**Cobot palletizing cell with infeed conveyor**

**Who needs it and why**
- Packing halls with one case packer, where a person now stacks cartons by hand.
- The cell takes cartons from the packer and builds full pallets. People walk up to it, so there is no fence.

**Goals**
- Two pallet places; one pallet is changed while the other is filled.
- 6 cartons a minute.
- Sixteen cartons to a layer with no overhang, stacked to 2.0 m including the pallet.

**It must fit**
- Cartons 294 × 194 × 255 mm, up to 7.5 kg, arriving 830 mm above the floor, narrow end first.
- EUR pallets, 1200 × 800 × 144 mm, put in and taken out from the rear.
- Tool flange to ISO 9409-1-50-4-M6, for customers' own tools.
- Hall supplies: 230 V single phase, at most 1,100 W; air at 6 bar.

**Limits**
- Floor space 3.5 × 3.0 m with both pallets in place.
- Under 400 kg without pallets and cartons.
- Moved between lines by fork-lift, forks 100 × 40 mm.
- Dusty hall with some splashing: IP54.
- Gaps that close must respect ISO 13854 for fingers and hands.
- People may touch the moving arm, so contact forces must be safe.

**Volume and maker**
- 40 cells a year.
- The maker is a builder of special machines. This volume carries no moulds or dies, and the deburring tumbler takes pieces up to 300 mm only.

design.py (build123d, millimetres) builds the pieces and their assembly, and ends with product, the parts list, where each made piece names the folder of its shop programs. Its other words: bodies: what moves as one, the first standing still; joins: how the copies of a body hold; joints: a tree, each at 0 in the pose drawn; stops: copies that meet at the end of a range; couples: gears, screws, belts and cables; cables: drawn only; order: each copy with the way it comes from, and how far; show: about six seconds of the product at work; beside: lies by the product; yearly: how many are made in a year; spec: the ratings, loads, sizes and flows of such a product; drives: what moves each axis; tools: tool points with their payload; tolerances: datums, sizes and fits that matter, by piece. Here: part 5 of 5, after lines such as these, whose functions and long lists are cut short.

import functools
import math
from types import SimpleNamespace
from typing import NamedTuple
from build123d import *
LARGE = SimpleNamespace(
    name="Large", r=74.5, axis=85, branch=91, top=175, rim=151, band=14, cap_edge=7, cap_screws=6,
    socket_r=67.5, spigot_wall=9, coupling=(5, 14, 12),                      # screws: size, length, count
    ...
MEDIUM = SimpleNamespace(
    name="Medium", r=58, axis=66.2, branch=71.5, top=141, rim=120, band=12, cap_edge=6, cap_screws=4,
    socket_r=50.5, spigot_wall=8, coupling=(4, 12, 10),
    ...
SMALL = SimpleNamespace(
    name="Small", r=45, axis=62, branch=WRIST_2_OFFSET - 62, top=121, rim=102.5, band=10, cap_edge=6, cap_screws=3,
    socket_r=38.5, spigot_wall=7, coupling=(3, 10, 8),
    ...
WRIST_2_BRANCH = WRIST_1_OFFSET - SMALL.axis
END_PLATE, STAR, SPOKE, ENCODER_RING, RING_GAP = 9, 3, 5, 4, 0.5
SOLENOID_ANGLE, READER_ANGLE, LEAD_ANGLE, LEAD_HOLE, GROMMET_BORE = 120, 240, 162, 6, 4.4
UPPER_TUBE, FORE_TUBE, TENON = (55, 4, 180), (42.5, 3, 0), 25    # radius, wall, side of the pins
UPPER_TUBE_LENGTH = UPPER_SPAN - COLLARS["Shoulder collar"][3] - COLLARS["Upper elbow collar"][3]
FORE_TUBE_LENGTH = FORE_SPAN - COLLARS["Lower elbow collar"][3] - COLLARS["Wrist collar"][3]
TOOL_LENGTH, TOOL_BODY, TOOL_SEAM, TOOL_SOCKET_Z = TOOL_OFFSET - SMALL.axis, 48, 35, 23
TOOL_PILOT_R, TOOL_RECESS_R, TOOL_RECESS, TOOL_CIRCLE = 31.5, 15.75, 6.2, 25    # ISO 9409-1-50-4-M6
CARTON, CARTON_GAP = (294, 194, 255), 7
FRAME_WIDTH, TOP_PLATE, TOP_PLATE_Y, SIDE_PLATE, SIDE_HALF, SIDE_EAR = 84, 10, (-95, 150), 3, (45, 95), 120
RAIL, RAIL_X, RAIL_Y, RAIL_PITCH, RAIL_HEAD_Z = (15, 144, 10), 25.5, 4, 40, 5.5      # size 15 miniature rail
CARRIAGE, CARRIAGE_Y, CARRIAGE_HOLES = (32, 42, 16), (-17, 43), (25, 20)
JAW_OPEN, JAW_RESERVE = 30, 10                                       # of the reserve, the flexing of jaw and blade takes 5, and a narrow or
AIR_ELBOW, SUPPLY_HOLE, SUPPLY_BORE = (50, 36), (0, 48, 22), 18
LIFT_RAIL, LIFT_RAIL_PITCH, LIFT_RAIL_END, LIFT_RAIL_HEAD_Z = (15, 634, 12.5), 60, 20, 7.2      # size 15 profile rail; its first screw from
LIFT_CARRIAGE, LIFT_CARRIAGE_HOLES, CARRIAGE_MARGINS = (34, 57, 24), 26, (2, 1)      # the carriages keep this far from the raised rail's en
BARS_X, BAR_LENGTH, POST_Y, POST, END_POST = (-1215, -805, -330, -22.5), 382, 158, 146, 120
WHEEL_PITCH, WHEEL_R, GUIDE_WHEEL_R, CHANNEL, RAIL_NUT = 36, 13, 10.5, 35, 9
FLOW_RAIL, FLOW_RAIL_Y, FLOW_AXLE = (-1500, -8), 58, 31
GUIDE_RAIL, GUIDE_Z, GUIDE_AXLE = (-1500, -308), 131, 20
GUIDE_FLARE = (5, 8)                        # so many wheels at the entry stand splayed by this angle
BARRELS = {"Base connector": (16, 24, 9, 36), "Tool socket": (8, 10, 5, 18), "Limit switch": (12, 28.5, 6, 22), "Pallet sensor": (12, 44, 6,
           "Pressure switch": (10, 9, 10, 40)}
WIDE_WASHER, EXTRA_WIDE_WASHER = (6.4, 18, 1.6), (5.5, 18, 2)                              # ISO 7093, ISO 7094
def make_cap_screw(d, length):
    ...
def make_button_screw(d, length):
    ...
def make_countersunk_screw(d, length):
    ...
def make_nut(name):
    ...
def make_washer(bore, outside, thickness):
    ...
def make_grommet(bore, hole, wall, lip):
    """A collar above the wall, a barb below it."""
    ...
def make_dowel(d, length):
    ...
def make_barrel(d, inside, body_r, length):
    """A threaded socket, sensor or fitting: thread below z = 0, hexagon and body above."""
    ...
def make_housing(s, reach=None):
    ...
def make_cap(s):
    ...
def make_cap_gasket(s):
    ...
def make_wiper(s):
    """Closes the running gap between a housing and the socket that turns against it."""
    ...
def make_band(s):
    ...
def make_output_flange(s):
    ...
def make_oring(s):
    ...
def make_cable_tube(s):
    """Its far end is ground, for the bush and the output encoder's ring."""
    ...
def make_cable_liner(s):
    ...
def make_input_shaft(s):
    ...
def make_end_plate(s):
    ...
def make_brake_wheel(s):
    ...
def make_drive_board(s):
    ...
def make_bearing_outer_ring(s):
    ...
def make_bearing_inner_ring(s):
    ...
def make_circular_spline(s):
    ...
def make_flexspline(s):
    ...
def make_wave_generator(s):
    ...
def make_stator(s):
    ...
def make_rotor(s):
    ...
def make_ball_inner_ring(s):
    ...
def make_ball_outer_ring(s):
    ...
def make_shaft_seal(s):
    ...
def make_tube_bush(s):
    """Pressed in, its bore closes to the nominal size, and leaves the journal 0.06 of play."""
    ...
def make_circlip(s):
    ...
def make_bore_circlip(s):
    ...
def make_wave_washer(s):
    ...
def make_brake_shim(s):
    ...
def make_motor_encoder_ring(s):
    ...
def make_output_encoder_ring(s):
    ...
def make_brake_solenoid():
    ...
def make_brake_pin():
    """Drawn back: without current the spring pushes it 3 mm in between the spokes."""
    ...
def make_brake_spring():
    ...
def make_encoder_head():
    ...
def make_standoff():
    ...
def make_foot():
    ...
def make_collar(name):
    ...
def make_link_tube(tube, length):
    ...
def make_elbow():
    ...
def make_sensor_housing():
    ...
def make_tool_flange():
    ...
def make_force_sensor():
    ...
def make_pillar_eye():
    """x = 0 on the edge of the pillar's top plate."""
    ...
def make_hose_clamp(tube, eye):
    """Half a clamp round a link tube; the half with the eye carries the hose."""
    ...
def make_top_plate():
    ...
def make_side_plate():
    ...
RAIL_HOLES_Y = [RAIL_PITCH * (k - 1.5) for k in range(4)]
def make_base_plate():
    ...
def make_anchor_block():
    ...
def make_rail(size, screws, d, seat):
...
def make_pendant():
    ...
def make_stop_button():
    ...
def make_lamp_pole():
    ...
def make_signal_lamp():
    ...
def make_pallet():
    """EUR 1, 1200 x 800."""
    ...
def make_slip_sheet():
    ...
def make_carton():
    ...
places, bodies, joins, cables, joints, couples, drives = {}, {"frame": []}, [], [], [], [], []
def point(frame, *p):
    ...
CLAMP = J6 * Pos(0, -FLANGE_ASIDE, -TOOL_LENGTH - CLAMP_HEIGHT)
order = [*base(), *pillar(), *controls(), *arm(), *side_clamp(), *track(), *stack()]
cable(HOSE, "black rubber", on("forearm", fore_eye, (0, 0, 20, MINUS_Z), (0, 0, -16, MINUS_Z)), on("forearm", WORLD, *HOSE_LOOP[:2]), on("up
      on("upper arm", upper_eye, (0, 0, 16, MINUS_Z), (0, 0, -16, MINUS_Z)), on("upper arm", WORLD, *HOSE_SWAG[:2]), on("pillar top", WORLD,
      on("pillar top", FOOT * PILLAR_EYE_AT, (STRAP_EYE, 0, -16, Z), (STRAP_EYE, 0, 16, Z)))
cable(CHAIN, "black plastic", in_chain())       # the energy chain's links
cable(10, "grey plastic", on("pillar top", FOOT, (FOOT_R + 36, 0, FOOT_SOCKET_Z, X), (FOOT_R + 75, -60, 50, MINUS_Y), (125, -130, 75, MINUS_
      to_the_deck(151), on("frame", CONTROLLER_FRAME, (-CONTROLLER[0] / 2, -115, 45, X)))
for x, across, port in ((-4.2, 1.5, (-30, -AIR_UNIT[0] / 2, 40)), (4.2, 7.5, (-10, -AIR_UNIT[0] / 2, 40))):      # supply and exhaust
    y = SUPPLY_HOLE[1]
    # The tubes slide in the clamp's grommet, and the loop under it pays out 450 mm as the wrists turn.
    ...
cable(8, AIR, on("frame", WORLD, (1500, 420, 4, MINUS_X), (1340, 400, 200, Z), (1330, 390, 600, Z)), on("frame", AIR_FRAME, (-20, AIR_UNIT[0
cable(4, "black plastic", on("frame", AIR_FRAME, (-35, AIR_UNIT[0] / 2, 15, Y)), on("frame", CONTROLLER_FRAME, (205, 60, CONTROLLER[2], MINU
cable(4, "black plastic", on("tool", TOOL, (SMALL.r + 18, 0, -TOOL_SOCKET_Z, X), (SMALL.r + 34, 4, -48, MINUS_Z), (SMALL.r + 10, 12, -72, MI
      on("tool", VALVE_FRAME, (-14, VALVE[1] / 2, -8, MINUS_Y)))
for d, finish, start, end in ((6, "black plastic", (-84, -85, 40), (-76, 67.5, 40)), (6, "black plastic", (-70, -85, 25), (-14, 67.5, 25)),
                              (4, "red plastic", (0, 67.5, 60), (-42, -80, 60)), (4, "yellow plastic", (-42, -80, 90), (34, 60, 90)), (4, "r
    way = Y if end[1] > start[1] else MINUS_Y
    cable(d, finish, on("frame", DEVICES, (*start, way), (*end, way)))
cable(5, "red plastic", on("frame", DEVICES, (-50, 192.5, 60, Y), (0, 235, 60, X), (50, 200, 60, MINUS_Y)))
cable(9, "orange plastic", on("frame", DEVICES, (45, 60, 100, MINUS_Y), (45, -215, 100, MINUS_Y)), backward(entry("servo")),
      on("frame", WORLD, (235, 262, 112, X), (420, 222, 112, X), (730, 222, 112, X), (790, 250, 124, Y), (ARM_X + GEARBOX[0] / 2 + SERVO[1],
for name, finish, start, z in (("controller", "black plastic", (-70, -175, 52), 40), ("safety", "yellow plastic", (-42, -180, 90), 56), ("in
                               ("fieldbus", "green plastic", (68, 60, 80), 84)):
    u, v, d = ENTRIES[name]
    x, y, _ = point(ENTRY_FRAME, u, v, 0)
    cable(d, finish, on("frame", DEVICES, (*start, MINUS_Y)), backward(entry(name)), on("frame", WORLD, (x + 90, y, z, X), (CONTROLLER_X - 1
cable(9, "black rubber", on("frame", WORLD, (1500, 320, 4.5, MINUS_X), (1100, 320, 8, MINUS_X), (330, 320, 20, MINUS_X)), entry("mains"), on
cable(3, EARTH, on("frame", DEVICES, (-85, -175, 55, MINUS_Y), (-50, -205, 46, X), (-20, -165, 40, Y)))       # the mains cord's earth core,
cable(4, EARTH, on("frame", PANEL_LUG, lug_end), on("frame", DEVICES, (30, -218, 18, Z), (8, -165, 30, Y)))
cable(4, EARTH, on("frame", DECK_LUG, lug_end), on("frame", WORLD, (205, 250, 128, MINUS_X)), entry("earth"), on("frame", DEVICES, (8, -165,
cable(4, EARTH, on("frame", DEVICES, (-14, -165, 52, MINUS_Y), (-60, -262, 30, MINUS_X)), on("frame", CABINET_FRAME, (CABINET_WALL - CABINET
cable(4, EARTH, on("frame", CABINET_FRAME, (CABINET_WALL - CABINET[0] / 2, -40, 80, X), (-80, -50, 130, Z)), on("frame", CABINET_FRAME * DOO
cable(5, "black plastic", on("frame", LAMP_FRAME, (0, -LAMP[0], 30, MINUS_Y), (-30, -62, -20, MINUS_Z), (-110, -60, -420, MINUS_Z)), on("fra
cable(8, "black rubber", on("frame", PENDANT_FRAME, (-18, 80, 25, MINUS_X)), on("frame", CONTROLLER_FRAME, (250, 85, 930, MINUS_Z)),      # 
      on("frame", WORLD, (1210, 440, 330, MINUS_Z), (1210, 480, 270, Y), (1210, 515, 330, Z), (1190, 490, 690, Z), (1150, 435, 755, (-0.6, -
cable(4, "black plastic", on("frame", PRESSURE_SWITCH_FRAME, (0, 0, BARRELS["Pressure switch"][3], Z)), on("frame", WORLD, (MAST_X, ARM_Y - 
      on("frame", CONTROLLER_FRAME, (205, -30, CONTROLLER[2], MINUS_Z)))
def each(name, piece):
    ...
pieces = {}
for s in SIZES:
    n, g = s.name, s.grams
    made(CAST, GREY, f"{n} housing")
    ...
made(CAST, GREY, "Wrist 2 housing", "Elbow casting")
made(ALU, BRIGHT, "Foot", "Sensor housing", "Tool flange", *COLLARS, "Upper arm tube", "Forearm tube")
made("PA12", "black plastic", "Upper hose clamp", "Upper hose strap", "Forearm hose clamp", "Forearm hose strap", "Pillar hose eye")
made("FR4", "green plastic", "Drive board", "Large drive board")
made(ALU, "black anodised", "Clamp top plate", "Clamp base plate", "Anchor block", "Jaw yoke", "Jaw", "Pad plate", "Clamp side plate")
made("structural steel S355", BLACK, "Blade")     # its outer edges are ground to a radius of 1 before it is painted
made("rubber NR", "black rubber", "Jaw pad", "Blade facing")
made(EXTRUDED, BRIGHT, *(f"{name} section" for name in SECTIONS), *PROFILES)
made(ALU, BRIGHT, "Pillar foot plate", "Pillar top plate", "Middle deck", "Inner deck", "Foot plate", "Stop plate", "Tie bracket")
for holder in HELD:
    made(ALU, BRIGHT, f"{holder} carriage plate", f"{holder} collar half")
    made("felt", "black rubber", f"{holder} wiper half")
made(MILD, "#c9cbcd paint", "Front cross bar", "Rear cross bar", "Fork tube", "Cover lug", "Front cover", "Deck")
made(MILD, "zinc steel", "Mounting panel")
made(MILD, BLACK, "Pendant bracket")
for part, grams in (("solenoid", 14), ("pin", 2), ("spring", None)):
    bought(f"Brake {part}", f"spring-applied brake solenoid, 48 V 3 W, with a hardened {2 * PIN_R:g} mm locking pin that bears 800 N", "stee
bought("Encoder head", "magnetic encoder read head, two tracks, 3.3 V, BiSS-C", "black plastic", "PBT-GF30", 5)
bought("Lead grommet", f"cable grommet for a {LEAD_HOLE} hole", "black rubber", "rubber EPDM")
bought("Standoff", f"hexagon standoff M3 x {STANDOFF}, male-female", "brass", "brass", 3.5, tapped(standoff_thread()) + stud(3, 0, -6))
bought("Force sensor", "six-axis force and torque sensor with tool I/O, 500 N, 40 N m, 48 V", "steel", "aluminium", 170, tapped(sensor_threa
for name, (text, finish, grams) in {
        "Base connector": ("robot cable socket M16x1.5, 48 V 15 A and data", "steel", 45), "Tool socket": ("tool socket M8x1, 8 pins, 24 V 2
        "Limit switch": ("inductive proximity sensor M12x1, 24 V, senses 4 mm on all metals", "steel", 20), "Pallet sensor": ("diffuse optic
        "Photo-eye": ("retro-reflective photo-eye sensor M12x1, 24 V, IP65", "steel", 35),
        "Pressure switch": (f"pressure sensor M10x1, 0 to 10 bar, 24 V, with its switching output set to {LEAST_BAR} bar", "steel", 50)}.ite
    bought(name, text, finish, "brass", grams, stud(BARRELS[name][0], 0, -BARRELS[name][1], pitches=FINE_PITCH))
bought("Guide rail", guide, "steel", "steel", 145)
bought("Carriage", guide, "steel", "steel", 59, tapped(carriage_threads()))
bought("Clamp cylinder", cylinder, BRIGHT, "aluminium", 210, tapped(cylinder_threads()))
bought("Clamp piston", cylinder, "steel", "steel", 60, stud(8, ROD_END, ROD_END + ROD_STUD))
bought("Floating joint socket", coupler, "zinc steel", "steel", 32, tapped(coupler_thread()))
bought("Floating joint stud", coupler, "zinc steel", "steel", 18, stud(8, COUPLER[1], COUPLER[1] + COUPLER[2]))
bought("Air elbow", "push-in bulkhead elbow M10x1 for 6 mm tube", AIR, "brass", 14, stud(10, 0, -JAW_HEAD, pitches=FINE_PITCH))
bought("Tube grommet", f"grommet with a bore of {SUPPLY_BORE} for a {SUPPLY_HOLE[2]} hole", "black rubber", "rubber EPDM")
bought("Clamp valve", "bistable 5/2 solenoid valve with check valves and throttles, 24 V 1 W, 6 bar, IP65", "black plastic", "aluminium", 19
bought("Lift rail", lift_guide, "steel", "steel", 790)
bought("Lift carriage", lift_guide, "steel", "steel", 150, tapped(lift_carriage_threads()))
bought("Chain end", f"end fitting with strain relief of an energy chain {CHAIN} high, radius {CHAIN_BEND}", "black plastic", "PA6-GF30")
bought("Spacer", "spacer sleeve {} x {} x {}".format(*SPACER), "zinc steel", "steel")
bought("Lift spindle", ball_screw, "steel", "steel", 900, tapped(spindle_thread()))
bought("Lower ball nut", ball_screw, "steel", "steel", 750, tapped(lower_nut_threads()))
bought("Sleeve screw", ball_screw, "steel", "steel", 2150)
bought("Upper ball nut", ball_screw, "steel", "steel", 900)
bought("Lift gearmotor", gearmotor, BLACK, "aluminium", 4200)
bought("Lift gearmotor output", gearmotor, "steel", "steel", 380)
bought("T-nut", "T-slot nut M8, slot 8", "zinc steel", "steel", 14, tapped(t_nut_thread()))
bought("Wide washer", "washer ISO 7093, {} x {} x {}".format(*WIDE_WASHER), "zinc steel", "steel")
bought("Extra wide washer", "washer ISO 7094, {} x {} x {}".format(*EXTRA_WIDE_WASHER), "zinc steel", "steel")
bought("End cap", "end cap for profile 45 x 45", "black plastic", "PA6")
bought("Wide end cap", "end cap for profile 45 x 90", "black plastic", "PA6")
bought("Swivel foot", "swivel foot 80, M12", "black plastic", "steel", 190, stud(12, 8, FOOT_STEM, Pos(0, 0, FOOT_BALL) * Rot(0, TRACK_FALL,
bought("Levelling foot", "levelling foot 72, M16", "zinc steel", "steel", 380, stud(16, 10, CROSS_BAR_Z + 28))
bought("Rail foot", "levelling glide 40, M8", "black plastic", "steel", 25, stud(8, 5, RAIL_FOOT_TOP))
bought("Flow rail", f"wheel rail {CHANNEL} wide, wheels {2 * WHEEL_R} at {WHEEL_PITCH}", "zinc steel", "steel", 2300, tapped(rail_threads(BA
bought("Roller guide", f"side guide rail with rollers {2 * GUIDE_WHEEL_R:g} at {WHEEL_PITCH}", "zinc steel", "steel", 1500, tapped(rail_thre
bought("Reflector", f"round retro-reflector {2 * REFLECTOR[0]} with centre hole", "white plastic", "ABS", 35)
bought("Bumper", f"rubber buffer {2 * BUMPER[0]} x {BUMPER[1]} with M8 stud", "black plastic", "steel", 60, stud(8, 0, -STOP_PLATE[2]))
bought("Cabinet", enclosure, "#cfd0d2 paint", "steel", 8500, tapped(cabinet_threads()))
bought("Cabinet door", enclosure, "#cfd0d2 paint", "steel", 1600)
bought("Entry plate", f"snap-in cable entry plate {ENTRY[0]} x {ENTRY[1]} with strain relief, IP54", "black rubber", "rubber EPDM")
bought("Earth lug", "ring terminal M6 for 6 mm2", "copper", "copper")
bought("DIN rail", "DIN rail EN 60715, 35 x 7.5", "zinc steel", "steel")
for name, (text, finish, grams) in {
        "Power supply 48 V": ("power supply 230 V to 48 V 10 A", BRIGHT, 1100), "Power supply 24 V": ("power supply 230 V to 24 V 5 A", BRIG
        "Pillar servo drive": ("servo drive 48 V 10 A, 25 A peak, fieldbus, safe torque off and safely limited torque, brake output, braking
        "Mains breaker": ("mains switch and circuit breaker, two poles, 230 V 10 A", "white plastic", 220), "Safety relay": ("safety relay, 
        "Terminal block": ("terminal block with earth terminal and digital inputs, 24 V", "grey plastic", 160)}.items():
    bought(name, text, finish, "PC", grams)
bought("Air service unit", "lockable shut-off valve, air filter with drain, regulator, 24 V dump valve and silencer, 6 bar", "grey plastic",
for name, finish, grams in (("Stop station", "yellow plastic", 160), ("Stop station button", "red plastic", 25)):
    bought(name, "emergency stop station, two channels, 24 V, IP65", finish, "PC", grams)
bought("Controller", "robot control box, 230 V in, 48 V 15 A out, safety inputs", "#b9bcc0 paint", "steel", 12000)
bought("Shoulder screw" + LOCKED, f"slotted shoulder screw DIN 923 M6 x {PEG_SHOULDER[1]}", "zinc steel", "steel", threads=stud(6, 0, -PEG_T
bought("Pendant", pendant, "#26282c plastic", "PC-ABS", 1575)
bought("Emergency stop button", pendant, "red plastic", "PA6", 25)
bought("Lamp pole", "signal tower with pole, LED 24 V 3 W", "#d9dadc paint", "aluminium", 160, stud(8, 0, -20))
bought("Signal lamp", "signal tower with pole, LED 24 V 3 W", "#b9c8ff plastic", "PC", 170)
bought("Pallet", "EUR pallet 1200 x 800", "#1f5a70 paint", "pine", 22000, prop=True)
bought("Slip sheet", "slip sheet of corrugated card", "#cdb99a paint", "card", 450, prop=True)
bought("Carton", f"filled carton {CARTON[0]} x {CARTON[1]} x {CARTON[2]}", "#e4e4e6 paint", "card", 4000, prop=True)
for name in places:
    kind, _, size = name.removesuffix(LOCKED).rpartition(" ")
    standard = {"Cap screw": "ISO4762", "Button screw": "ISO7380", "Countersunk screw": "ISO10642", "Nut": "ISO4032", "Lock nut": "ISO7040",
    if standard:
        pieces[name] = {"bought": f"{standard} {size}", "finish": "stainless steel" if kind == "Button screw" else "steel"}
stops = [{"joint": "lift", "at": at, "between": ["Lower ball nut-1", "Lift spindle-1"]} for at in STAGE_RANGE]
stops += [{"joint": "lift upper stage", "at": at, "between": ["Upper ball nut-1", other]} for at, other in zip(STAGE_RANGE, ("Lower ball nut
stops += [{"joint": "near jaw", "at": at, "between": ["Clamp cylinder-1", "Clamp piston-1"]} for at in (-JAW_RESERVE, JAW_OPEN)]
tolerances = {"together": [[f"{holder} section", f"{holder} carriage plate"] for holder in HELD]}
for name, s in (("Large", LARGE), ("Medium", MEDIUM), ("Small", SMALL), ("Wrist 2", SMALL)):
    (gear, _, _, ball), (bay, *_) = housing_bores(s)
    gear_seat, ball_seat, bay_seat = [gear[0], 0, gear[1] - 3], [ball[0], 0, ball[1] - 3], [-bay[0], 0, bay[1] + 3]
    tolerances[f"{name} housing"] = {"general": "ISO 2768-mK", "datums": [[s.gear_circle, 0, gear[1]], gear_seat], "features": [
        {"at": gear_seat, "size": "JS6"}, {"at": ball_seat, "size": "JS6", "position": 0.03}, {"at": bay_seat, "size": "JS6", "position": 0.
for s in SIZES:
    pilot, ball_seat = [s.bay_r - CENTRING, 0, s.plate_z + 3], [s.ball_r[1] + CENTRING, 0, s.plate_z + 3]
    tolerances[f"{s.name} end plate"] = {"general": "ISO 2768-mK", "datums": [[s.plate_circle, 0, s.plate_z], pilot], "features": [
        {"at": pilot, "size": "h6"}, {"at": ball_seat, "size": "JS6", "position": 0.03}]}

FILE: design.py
tool_pilot = [TOOL_PILOT_R, 0, 3 - TOOL_LENGTH]      # 63 h8, for customers' own tools; the recess is bored to 31.5 H7
tolerances["Tool flange"] = {"general": "ISO 2768-mK", "datums": [[TOOL_RECESS_R + 3, 0, -TOOL_LENGTH], tool_pilot], "features": [{"at": tool_pilot, "size": "h8"}]}

AXES = ("lift", "base", "shoulder", "elbow", "wrist 1", "wrist 2", "wrist 3")
BESIDE_ITS_PLACE, OVER_ITS_PLACE = (68.42, 14.66, -17.61, -2.95, 0, -68.42), (67.51, 16.49, -19.57, -3.08, 0, -67.51)
show = [{"move": dict(zip(AXES, pose)), "seconds": seconds} for *pose, seconds in (
    (140, 0, 6, 6.3, 12.3, 0, 0, 1.5), (240, 35, 16, -5, 11, -8, -35, 1.3), (200, *BESIDE_ITS_PLACE, 1.2), (63, *BESIDE_ITS_PLACE, 1.4), (60, *OVER_ITS_PLACE, 0.6))]
show.append({"move": {"near jaw": JAW_OPEN}, "seconds": 0.6})

if __name__ == "__main__":
    assembly = Compound(children=[
        *each("Front cross bar", make_cross_bar(True)),  # Front cross bar
        *each("Rear cross bar", make_cross_bar(False)),  # Rear cross bar
        *each("Fork tube", make_fork_tube()),  # Fork tube
        *each("Cover lug", make_cover_lug()),  # Cover lug
        *each("Front cover", make_front_cover()),  # Front cover
        *each("Levelling foot", make_levelling_foot()),  # Levelling foot
        *each("Thin nut M16", make_nut("Thin nut M16")),  # Thin nut M16
        *each("Frame post", make_profile("Frame post")),  # Frame post
        *each("Frame cross bar", make_profile("Frame cross bar")),  # Frame cross bar
        *each("Frame bar", make_profile("Frame bar")),  # Frame bar
        *each("Deck", make_deck()),  # Deck
        *each("Mast", make_profile("Mast")),  # Mast
        *each("Earth lug", make_earth_lug()),  # Earth lug
        *each("Floor rail", make_profile("Floor rail")),  # Floor rail
        *each("T-nut", make_t_nut()),  # T-nut
        *each("Rail foot", make_rail_foot()),  # Rail foot
        *each("Thin nut M8", make_nut("Thin nut M8")),  # Thin nut M8
        *each("Wide end cap", make_end_cap(2)),  # Wide end cap
        *each("Pallet sensor", make_barrel(*BARRELS["Pallet sensor"])),  # Pallet sensor
        *each("Inner section", make_section("Inner")),  # Inner section
        *each("Lift rail", make_rail(LIFT_RAIL, LIFT_RAIL_HOLES_Y, 4, LIFT_RAIL_HEAD_Z)),  # Lift rail
        *each("Lift carriage", make_carriage(LIFT_CARRIAGE, LIFT_RAIL, lift_carriage_threads())),  # Lift carriage
        *each("Middle carriage plate", make_carriage_plate("Middle")),  # Middle carriage plate
        *each("Middle wiper half", make_rim_wiper("Middle")),  # Middle wiper half
        *each("Middle collar half", make_rim_collar("Middle")),  # Middle collar half
        *each("Outer carriage plate", make_carriage_plate("Outer")),  # Outer carriage plate
        *each("Outer wiper half", make_rim_wiper("Outer")),  # Outer wiper half
        *each("Outer collar half", make_rim_collar("Outer")),  # Outer collar half
        *each("Spacer", make_spacer()),  # Spacer
        *each("Chain end", make_chain_end()),  # Chain end
        *each("Inner deck", make_inner_deck()),  # Inner deck
        *each("Lift spindle", make_spindle()),  # Lift spindle
        *each("Lower ball nut", make_lower_nut()),  # Lower ball nut
        *each("Sleeve screw", make_sleeve_screw()),  # Sleeve screw
        *each("Upper ball nut", make_upper_nut()),  # Upper ball nut
        *each("Lift gearmotor", make_gearmotor()),  # Lift gearmotor
        *each("Lift gearmotor output", make_gearmotor_output()),  # Lift gearmotor output
        *each("Pillar foot plate", make_pillar_foot()),  # Pillar foot plate
        *each("Limit switch", make_barrel(*BARRELS["Limit switch"])),  # Limit switch
        *each("Pillar top plate", make_pillar_top()),  # Pillar top plate
        *each("Middle section", make_section("Middle")),  # Middle section
        *each("Middle deck", make_middle_deck()),  # Middle deck
        *each("Outer section", make_section("Outer")),  # Outer section
        *each("Pillar hose eye", make_pillar_eye()),  # Pillar hose eye
        *each("Wide washer", make_washer(*WIDE_WASHER)),  # Wide washer
        *each("Extra wide washer", make_washer(*EXTRA_WIDE_WASHER)),  # Extra wide washer
        *each("DIN rail", make_din_rail()),  # DIN rail
        *each("Mounting panel", make_mounting_panel()),  # Mounting panel
        *each("Nut M4", make_nut("Nut M4")),  # Nut M4
        *each("Nut M6", make_nut("Nut M6")),  # Nut M6
        *each("Power supply 48 V", make_din_device("Power supply 48 V")),  # Power supply 48 V
        *each("Power supply 24 V", make_din_device("Power supply 24 V")),  # Power supply 24 V
        *each("Pillar servo drive", make_din_device("Pillar servo drive")),  # Pillar servo drive
        *each("Mains breaker", make_din_device("Mains breaker")),  # Mains breaker
        *each("Safety relay", make_din_device("Safety relay")),  # Safety relay
        *each("Terminal block", make_din_device("Terminal block")),  # Terminal block
        *each("Air service unit", make_air_unit()),  # Air service unit
        *each("Pressure switch", make_barrel(*BARRELS["Pressure switch"])),  # Pressure switch
        *each("Cabinet", make_cabinet()),  # Cabinet
        *each("Entry plate", make_entry_plate()),  # Entry plate
        *each("Cabinet door", make_cabinet_door()),  # Cabinet door
        *each("Controller", make_controller()),  # Controller
        *each("Pendant bracket", make_pendant_bracket()),  # Pendant bracket
        *each("Shoulder screw, thread lock", make_shoulder_screw()),  # Shoulder screw, thread lock
        *each("Lamp pole", make_lamp_pole()),  # Lamp pole
        *each("Signal lamp", make_signal_lamp()),  # Signal lamp
        *each("Pendant", make_pendant()),  # Pendant
        *each("Emergency stop button", make_stop_button()),  # Emergency stop button
        *each("Foot", make_foot()),  # Foot
        *each("Large housing", make_housing(LARGE)),  # Large housing
        *each("Large shaft seal", make_shaft_seal(LARGE)),  # Large shaft seal
        *each("Large stator", make_stator(LARGE)),  # Large stator
        *each("Large input shaft", make_input_shaft(LARGE)),  # Large input shaft
        *each("Large rotor", make_rotor(LARGE)),  # Large rotor
        *each("Large end plate", make_end_plate(LARGE)),  # Large end plate
        *each("Large ball bearing inner ring", make_ball_inner_ring(LARGE)),  # Large ball bearing inner ring
        *each("Large ball bearing outer ring", make_ball_outer_ring(LARGE)),  # Large ball bearing outer ring
        *each("Large wave generator", make_wave_generator(LARGE)),  # Large wave generator
        *each("Large flexspline", make_flexspline(LARGE)),  # Large flexspline
        *each("Large output bearing outer ring", make_bearing_outer_ring(LARGE)),  # Large output bearing outer ring
        *each("Large circular spline", make_circular_spline(LARGE)),  # Large circular spline
        *each("Large output bearing inner ring", make_bearing_inner_ring(LARGE)),  # Large output bearing inner ring
        *each("Large output flange", make_output_flange(LARGE)),  # Large output flange
        *each("Large O-ring", make_oring(LARGE)),  # Large O-ring
        *each("Large cable tube", make_cable_tube(LARGE)),  # Large cable tube
        *each("Large cable liner", make_cable_liner(LARGE)),  # Large cable liner
        *each("Large wiper", make_wiper(LARGE)),  # Large wiper
        *each("Large circlip", make_circlip(LARGE)),  # Large circlip
        *each("Large wave washer", make_wave_washer(LARGE)),  # Large wave washer
        *each("Large brake wheel", make_brake_wheel(LARGE)),  # Large brake wheel
        *each("Large brake shim", make_brake_shim(LARGE)),  # Large brake shim
        *each("Large bore circlip", make_bore_circlip(LARGE)),  # Large bore circlip
        *each("Large tube bush", make_tube_bush(LARGE)),  # Large tube bush
        *each("Large motor encoder ring", make_motor_encoder_ring(LARGE)),  # Large motor encoder ring
        *each("Large output encoder ring", make_output_encoder_ring(LARGE)),  # Large output encoder ring
        *each("Brake solenoid", make_brake_solenoid()),  # Brake solenoid
        *each("Brake pin", make_brake_pin()),  # Brake pin
        *each("Brake spring", make_brake_spring()),  # Brake spring
        *each("Encoder head", make_encoder_head()),  # Encoder head
        *each("Lead grommet", make_grommet(GROMMET_BORE, LEAD_HOLE, END_PLATE, 1)),  # Lead grommet
        *each("Standoff", make_standoff()),  # Standoff

        *each("Large drive board", make_drive_board(LARGE)),  # Large drive board
        *each("Large cap gasket", make_cap_gasket(LARGE)),  # Large cap gasket
        *each("Large cap", make_cap(LARGE)),  # Large cap
        *each("Medium housing", make_housing(MEDIUM)),  # Medium housing
        *each("Medium shaft seal", make_shaft_seal(MEDIUM)),  # Medium shaft seal
        *each("Medium stator", make_stator(MEDIUM)),  # Medium stator
        *each("Medium input shaft", make_input_shaft(MEDIUM)),  # Medium input shaft
        *each("Medium rotor", make_rotor(MEDIUM)),  # Medium rotor
        *each("Medium end plate", make_end_plate(MEDIUM)),  # Medium end plate
        *each("Medium ball bearing inner ring", make_ball_inner_ring(MEDIUM)),  # Medium ball bearing inner ring
        *each("Medium ball bearing outer ring", make_ball_outer_ring(MEDIUM)),  # Medium ball bearing outer ring
        *each("Medium wave generator", make_wave_generator(MEDIUM)),  # Medium wave generator
        *each("Medium flexspline", make_flexspline(MEDIUM)),  # Medium flexspline
        *each("Medium output bearing outer ring", make_bearing_outer_ring(MEDIUM)),  # Medium output bearing outer ring
        *each("Medium circular spline", make_circular_spline(MEDIUM)),  # Medium circular spline
        *each("Medium output bearing inner ring", make_bearing_inner_ring(MEDIUM)),  # Medium output bearing inner ring
        *each("Medium output flange", make_output_flange(MEDIUM)),  # Medium output flange
        *each("Medium O-ring", make_oring(MEDIUM)),  # Medium O-ring
        *each("Medium cable tube", make_cable_tube(MEDIUM)),  # Medium cable tube
        *each("Medium cable liner", make_cable_liner(MEDIUM)),  # Medium cable liner
        *each("Medium wiper", make_wiper(MEDIUM)),  # Medium wiper
        *each("Medium circlip", make_circlip(MEDIUM)),  # Medium circlip
        *each("Medium wave washer", make_wave_washer(MEDIUM)),  # Medium wave washer
        *each("Medium brake wheel", make_brake_wheel(MEDIUM)),  # Medium brake wheel
        *each("Medium brake shim", make_brake_shim(MEDIUM)),  # Medium brake shim
        *each("Medium bore circlip", make_bore_circlip(MEDIUM)),  # Medium bore circlip
        *each("Medium tube bush", make_tube_bush(MEDIUM)),  # Medium tube bush
        *each("Medium motor encoder ring", make_motor_encoder_ring(MEDIUM)),  # Medium motor encoder ring
        *each("Medium output encoder ring", make_output_encoder_ring(MEDIUM)),  # Medium output encoder ring
        *each("Drive board", make_drive_board(SMALL)),  # Drive board
        *each("Medium cap gasket", make_cap_gasket(MEDIUM)),  # Medium cap gasket
        *each("Medium cap", make_cap(MEDIUM)),  # Medium cap
        *each("Small housing", make_housing(SMALL)),  # Small housing
        *each("Small shaft seal", make_shaft_seal(SMALL)),  # Small shaft seal
        *each("Small stator", make_stator(SMALL)),  # Small stator
        *each("Small input shaft", make_input_shaft(SMALL)),  # Small input shaft
        *each("Small rotor", make_rotor(SMALL)),  # Small rotor
        *each("Small end plate", make_end_plate(SMALL)),  # Small end plate
        *each("Small ball bearing inner ring", make_ball_inner_ring(SMALL)),  # Small ball bearing inner ring
        *each("Small ball bearing outer ring", make_ball_outer_ring(SMALL)),  # Small ball bearing outer ring
        *each("Small wave generator", make_wave_generator(SMALL)),  # Small wave generator
        *each("Small flexspline", make_flexspline(SMALL)),  # Small flexspline
        *each("Small output bearing outer ring", make_bearing_outer_ring(SMALL)),  # Small output bearing outer ring
        *each("Small circular spline", make_circular_spline(SMALL)),  # Small circular spline
        *each("Small output bearing inner ring", make_bearing_inner_ring(SMALL)),  # Small output bearing inner ring
        *each("Small output flange", make_output_flange(SMALL)),  # Small output flange
        *each("Small O-ring", make_oring(SMALL)),  # Small O-ring
        *each("Small cable tube", make_cable_tube(SMALL)),  # Small cable tube
        *each("Small cable liner", make_cable_liner(SMALL)),  # Small cable liner
        *each("Small wiper", make_wiper(SMALL)),  # Small wiper
        *each("Small circlip", make_circlip(SMALL)),  # Small circlip
        *each("Small wave washer", make_wave_washer(SMALL)),  # Small wave washer
        *each("Small brake wheel", make_brake_wheel(SMALL)),  # Small brake wheel
        *each("Small brake shim", make_brake_shim(SMALL)),  # Small brake shim
        *each("Small bore circlip", make_bore_circlip(SMALL)),  # Small bore circlip
        *each("Small tube bush", make_tube_bush(SMALL)),  # Small tube bush
        *each("Small motor encoder ring", make_motor_encoder_ring(SMALL)),  # Small motor encoder ring
        *each("Small output encoder ring", make_output_encoder_ring(SMALL)),  # Small output encoder ring
        *each("Small cap gasket", make_cap_gasket(SMALL)),  # Small cap gasket
        *each("Small cap", make_cap(SMALL)),  # Small cap
        *each("Wrist 2 housing", make_housing(SMALL, WRIST_2_BRANCH)),  # Wrist 2 housing
        *each("Upper arm tube", make_link_tube(UPPER_TUBE, UPPER_TUBE_LENGTH)),  # Upper arm tube
        *each("Shoulder collar", make_collar("Shoulder collar")),  # Shoulder collar
        *each("Upper elbow collar", make_collar("Upper elbow collar")),  # Upper elbow collar
        *each("Forearm tube", make_link_tube(FORE_TUBE, FORE_TUBE_LENGTH)),  # Forearm tube
        *each("Lower elbow collar", make_collar("Lower elbow collar")),  # Lower elbow collar
        *each("Wrist collar", make_collar("Wrist collar")),  # Wrist collar
        *each("Elbow casting", make_elbow()),  # Elbow casting
        *each("Sensor housing", make_sensor_housing()),  # Sensor housing
        *each("Tool flange", make_tool_flange()),  # Tool flange
        *each("Force sensor", make_force_sensor()),  # Force sensor
        *each("Tool socket", make_barrel(*BARRELS["Tool socket"])),  # Tool socket
        *each("Base connector", make_barrel(*BARRELS["Base connector"])),  # Base connector
        *each("Large band", make_band(LARGE)),  # Large band
        *each("Medium band", make_band(MEDIUM)),  # Medium band
        *each("Small band", make_band(SMALL)),  # Small band
        *each("Upper hose clamp", make_hose_clamp(UPPER_TUBE, True)),  # Upper hose clamp
        *each("Upper hose strap", make_hose_clamp(UPPER_TUBE, False)),  # Upper hose strap
        *each("Lock nut M5", make_nut("Lock nut M5")),  # Lock nut M5
        *each("Forearm hose clamp", make_hose_clamp(FORE_TUBE, True)),  # Forearm hose clamp
        *each("Forearm hose strap", make_hose_clamp(FORE_TUBE, False)),  # Forearm hose strap
        *each("Clamp base plate", make_base_plate()),  # Clamp base plate
        *each("Guide rail", make_rail(RAIL, RAIL_HOLES_Y, 3, RAIL_HEAD_Z)),  # Guide rail
        *each("Carriage", make_carriage(CARRIAGE, RAIL, carriage_threads())),  # Carriage
        *each("Anchor block", make_anchor_block()),  # Anchor block
        *each("Jaw yoke", make_yoke()),  # Jaw yoke
        *each("Clamp cylinder", make_cylinder()),  # Clamp cylinder
        *each("Clamp piston", make_piston()),  # Clamp piston
        *each("Floating joint socket", make_coupler_socket()),  # Floating joint socket
        *each("Floating joint stud", make_coupler_stud()),  # Floating joint stud
        *each("Pad plate", make_pad_plate()),  # Pad plate
        *each("Jaw", make_jaw()),  # Jaw
        *each("Jaw pad", make_jaw_pad()),  # Jaw pad
        *each("Blade", make_blade()),  # Blade
        *each("Blade facing", make_blade_facing()),  # Blade facing
        *each("Tube grommet", make_grommet(SUPPLY_BORE, SUPPLY_HOLE[2], TOP_PLATE, 2)),  # Tube grommet
        *each("Air elbow", make_air_elbow()),  # Air elbow
        *each("Clamp side plate", make_side_plate()),  # Clamp side plate
        *each("Clamp top plate", make_top_plate()),  # Clamp top plate
        *each("Clamp valve", make_valve()),  # Clamp valve
        *each("Track beam", make_profile("Track beam")),  # Track beam
        *each("Short leg", make_profile("Short leg")),  # Short leg
        *each("Foot plate", make_foot_plate()),  # Foot plate
        *each("Swivel foot", make_swivel_foot()),  # Swivel foot
        *each("Thin nut M12", make_nut("Thin nut M12")),  # Thin nut M12
        *each("Long leg", make_profile("Long leg")),  # Long leg
        *each("Low rail", make_profile("Low rail")),  # Low rail
        *each("Tie bracket", make_tie_bracket()),  # Tie bracket
        *each("Cross tie", make_profile("Cross tie")),  # Cross tie
        *each("Track bar", make_profile("Track bar")),  # Track bar
        *each("Guide post", make_profile("Guide post")),  # Guide post
        *each("End cap", make_end_cap(1)),  # End cap
        *each("Reflector post", make_profile("Reflector post")),  # Reflector post
        *each("Sensor post", make_profile("Sensor post")),  # Sensor post
        *each("Flow rail", make_roller_rail(FLOW_RAIL, FLOW_AXLE, WHEEL_R, BARS_X)),  # Flow rail
        *each("Roller guide", make_roller_rail(GUIDE_RAIL, GUIDE_AXLE, GUIDE_WHEEL_R, BARS_X[:3], GUIDE_FLARE)),  # Roller guide
        *each("Stop plate", make_stop_plate()),  # Stop plate
        *each("Bumper", make_bumper()),  # Bumper
        *each("Reflector", make_reflector()),  # Reflector
        *each("Photo-eye", make_barrel(*BARRELS["Photo-eye"])),  # Photo-eye
        *each("Stop station", make_stop_station()),  # Stop station
        *each("Stop station button", make_stop_button()),  # Stop station button
        *each("Pallet", make_pallet()),  # Pallet
        *each("Slip sheet", make_slip_sheet()),  # Slip sheet
        *each("Carton", make_carton()),  # Carton
        *each("Button screw M3x6", make_button_screw(3, 6)),  # Button screw M3x6
        *each("Button screw M3x12", make_button_screw(3, 12)),  # Button screw M3x12
        *each("Button screw M3x12, thread lock", make_button_screw(3, 12)),  # Button screw M3x12, thread lock
        *each("Button screw M4x8, thread lock", make_button_screw(4, 8)),  # Button screw M4x8, thread lock
        *each("Button screw M4x12, thread lock", make_button_screw(4, 12)),  # Button screw M4x12, thread lock
        *each("Button screw M4x16, thread lock", make_button_screw(4, 16)),  # Button screw M4x16, thread lock
        *each("Button screw M5x12", make_button_screw(5, 12)),  # Button screw M5x12
        *each("Button screw M5x16, thread lock", make_button_screw(5, 16)),  # Button screw M5x16, thread lock
        *each("Button screw M5x20, thread lock", make_button_screw(5, 20)),  # Button screw M5x20, thread lock
        *each("Button screw M5x30, thread lock", make_button_screw(5, 30)),  # Button screw M5x30, thread lock
        *each("Button screw M8x25", make_button_screw(8, 25)),  # Button screw M8x25
        *each("Cap screw M3x12, thread lock", make_cap_screw(3, 12)),  # Cap screw M3x12, thread lock
        *each("Cap screw M3x16, thread lock", make_cap_screw(3, 16)),  # Cap screw M3x16, thread lock
        *each("Cap screw M4x8", make_cap_screw(4, 8)),  # Cap screw M4x8
        *each("Cap screw M4x10, thread lock", make_cap_screw(4, 10)),  # Cap screw M4x10, thread lock
        *each("Cap screw M4x12, thread lock", make_cap_screw(4, 12)),  # Cap screw M4x12, thread lock
        *each("Cap screw M4x16, thread lock", make_cap_screw(4, 16)),  # Cap screw M4x16, thread lock
        *each("Cap screw M4x20, thread lock", make_cap_screw(4, 20)),  # Cap screw M4x20, thread lock
        *each("Cap screw M4x30", make_cap_screw(4, 30)),  # Cap screw M4x30
        *each("Cap screw M5x12, thread lock", make_cap_screw(5, 12)),  # Cap screw M5x12, thread lock
        *each("Cap screw M5x16, thread lock", make_cap_screw(5, 16)),  # Cap screw M5x16, thread lock
        *each("Cap screw M5x25, thread lock", make_cap_screw(5, 25)),  # Cap screw M5x25, thread lock
        *each("Cap screw M5x30", make_cap_screw(5, 30)),  # Cap screw M5x30
        *each("Cap screw M5x30, thread lock", make_cap_screw(5, 30)),  # Cap screw M5x30, thread lock
        *each("Cap screw M6x10", make_cap_screw(6, 10)),  # Cap screw M6x10
        *each("Cap screw M6x12", make_cap_screw(6, 12)),  # Cap screw M6x12
        *each("Cap screw M6x12, thread lock", make_cap_screw(6, 12)),  # Cap screw M6x12, thread lock
        *each("Cap screw M6x16", make_cap_screw(6, 16)),  # Cap screw M6x16
        *each("Cap screw M6x16, thread lock", make_cap_screw(6, 16)),  # Cap screw M6x16, thread lock
        *each("Cap screw M6x20", make_cap_screw(6, 20)),  # Cap screw M6x20
        *each("Cap screw M6x20, thread lock", make_cap_screw(6, 20)),  # Cap screw M6x20, thread lock
        *each("Cap screw M6x35, thread lock", make_cap_screw(6, 35)),  # Cap screw M6x35, thread lock
        *each("Cap screw M8x12", make_cap_screw(8, 12)),  # Cap screw M8x12
        *each("Cap screw M8x16", make_cap_screw(8, 16)),  # Cap screw M8x16
        *each("Cap screw M8x16, thread lock", make_cap_screw(8, 16)),  # Cap screw M8x16, thread lock
        *each("Cap screw M8x20", make_cap_screw(8, 20)),  # Cap screw M8x20
        *each("Cap screw M8x30", make_cap_screw(8, 30)),  # Cap screw M8x30
        *each("Cap screw M8x40", make_cap_screw(8, 40)),  # Cap screw M8x40
        *each("Cap screw M10x25", make_cap_screw(10, 25)),  # Cap screw M10x25
        *each("Countersunk screw M3x10, thread lock", make_countersunk_screw(3, 10)),  # Countersunk screw M3x10, thread lock
        *each("Countersunk screw M4x12, thread lock", make_countersunk_screw(4, 12)),  # Countersunk screw M4x12, thread lock
        *each("Countersunk screw M5x14, thread lock", make_countersunk_screw(5, 14)),  # Countersunk screw M5x14, thread lock
        *each("Countersunk screw M5x16, thread lock", make_countersunk_screw(5, 16)),  # Countersunk screw M5x16, thread lock
        *each("Countersunk screw M6x18", make_countersunk_screw(6, 18)),  # Countersunk screw M6x18
        *each("Countersunk screw M8x30", make_countersunk_screw(8, 30)),  # Countersunk screw M8x30
        *each("Dowel 4x8", make_dowel(4, 8)),  # Dowel 4x8
        *each("Dowel 6x14", make_dowel(6, 14)),  # Dowel 6x14
        *each("Dowel 8x24", make_dowel(8, 24)),  # Dowel 8x24
    ])

product = {
    "name": "Two-pallet cobot palletizer with lifting pillar, side clamp and roller track",
    "yearly": 40,
    "pieces": pieces, "bodies": bodies, "joins": joins, "joints": joints, "stops": stops, "couples": couples, "drives": drives,
    "tools": [{"on": "Clamp base plate-1", "at": point(CLAMP, 0, 0, -CARTON[2] / 2), "payload_kg": 7.5}],     # 12.5 at the flange, less the clamp's 5
    # Supply rails
    #   230 V 10 A: mains plug and cord -> mains breaker -> controller and both power supplies. Its earth core goes to the terminal block, and from there
    #       one wire each to the panel, the deck and the cabinet, whose door has a strap. The arm is earthed by the robot cable's screen.
    #   48 V 15 A (arm): controller -> 10 mm robot cable in the energy chain -> base connector -> red and black 2.5 mm2 wires to the tool. In each joint their
    #       ring lugs lie on two 50 A screw terminals, from which a fuse feeds the board. Lugs and data plugs pass the 8.9 bore of the wrists' liners.
    #   48 V 10 A (pillar): power supply 48 V -> red lead -> pillar servo drive.
    #   24 V 5 A: power supply 24 V -> red leads -> safety relay and terminal block.
    #   24 V 2 A (tool): force sensor's tool I/O -> tool socket -> black lead -> clamp valve.
    #   Air, 6 bar: rear inlet -> air service unit on the mast -> blue 8 mm tube in chain and hose -> clamp valve -> blue 6 mm tubes -> cylinder; a second 8 mm tube
    # Drivers and inputs
    #   Joint motors (6): three-phase bridge of the joint's drive board, 28 A peak at base and shoulder, 20 A at the elbow, 10 A at the wrists; three orange leads.
    #       At 0.21 and 0.135 N m/A they make 44 and 42 V at top speed.
    #   Joint brakes (6): the drive board's two brake switches in series, two white leads. They fall in without current.
    #   Joint encoders (6 heads, 12 rings): the drive board's encoder socket, white six-core cable.
    #   On each board a second processor watches encoders, currents, temperature and the bus, and trades its readings with the first over an SPI link;
    #       it takes the gate supply and the brake's current away if the two disagree.
    #   The boards talk by RS-485 on the grey data pair, which is terminated in the controller and at the tool.
    #   Lift motor, its brake and its encoder: pillar servo drive, orange 9 mm hybrid cable. Its two limit switches: black leads to the motor's terminal box, and on in that cable.
    #       The controller sets its position and its torque limit, and reads its height, by the green fieldbus cable.
    #   Pressure switch, behind regulator and dump valve: a controller's input, black lead. While it is open the controller picks no carton, and sets down the one it holds.
    #   Emergency stops, two channels each: the pendant's by its cable to the controller, the track's by a yellow lead to the safety relay. A yellow cable links the two:
    #       the controller cuts the arm's 48 V, and the relay takes torque off the pillar's drive.
    #   The ranges are the arm's own; with the hose fitted, the controller keeps base and wrist 3 to half a turn each way, and wrists 1 and 2 to a quarter
    "cables": cables,
    "order": order, "show": show, "tolerances": tolerances,
    "beside": ["Pallet-1", "Pallet-2", "Slip sheet-1", *[copy for copy in bodies["frame"] if copy.startswith("Carton-")][:-1]],
    "spec": {"grams": 300000,       # estimate for the cell without pallets and cartons; the arm alone weighs 33.5 kg
             "ip": 54,              # of arm and cabinet; the pillar has felt wipers only, the controller has air slots, and clamp and track are open, with electrical parts of IP65; the sensors on base, pillar and mast, dump valve, lift motor, lamp and pendant have no rating yet
             "volts": 230, "watts": 1100, "mates": [["Tool flange-1", "PCD 50"], ["Foot-1", "PCD 170"]]},
}
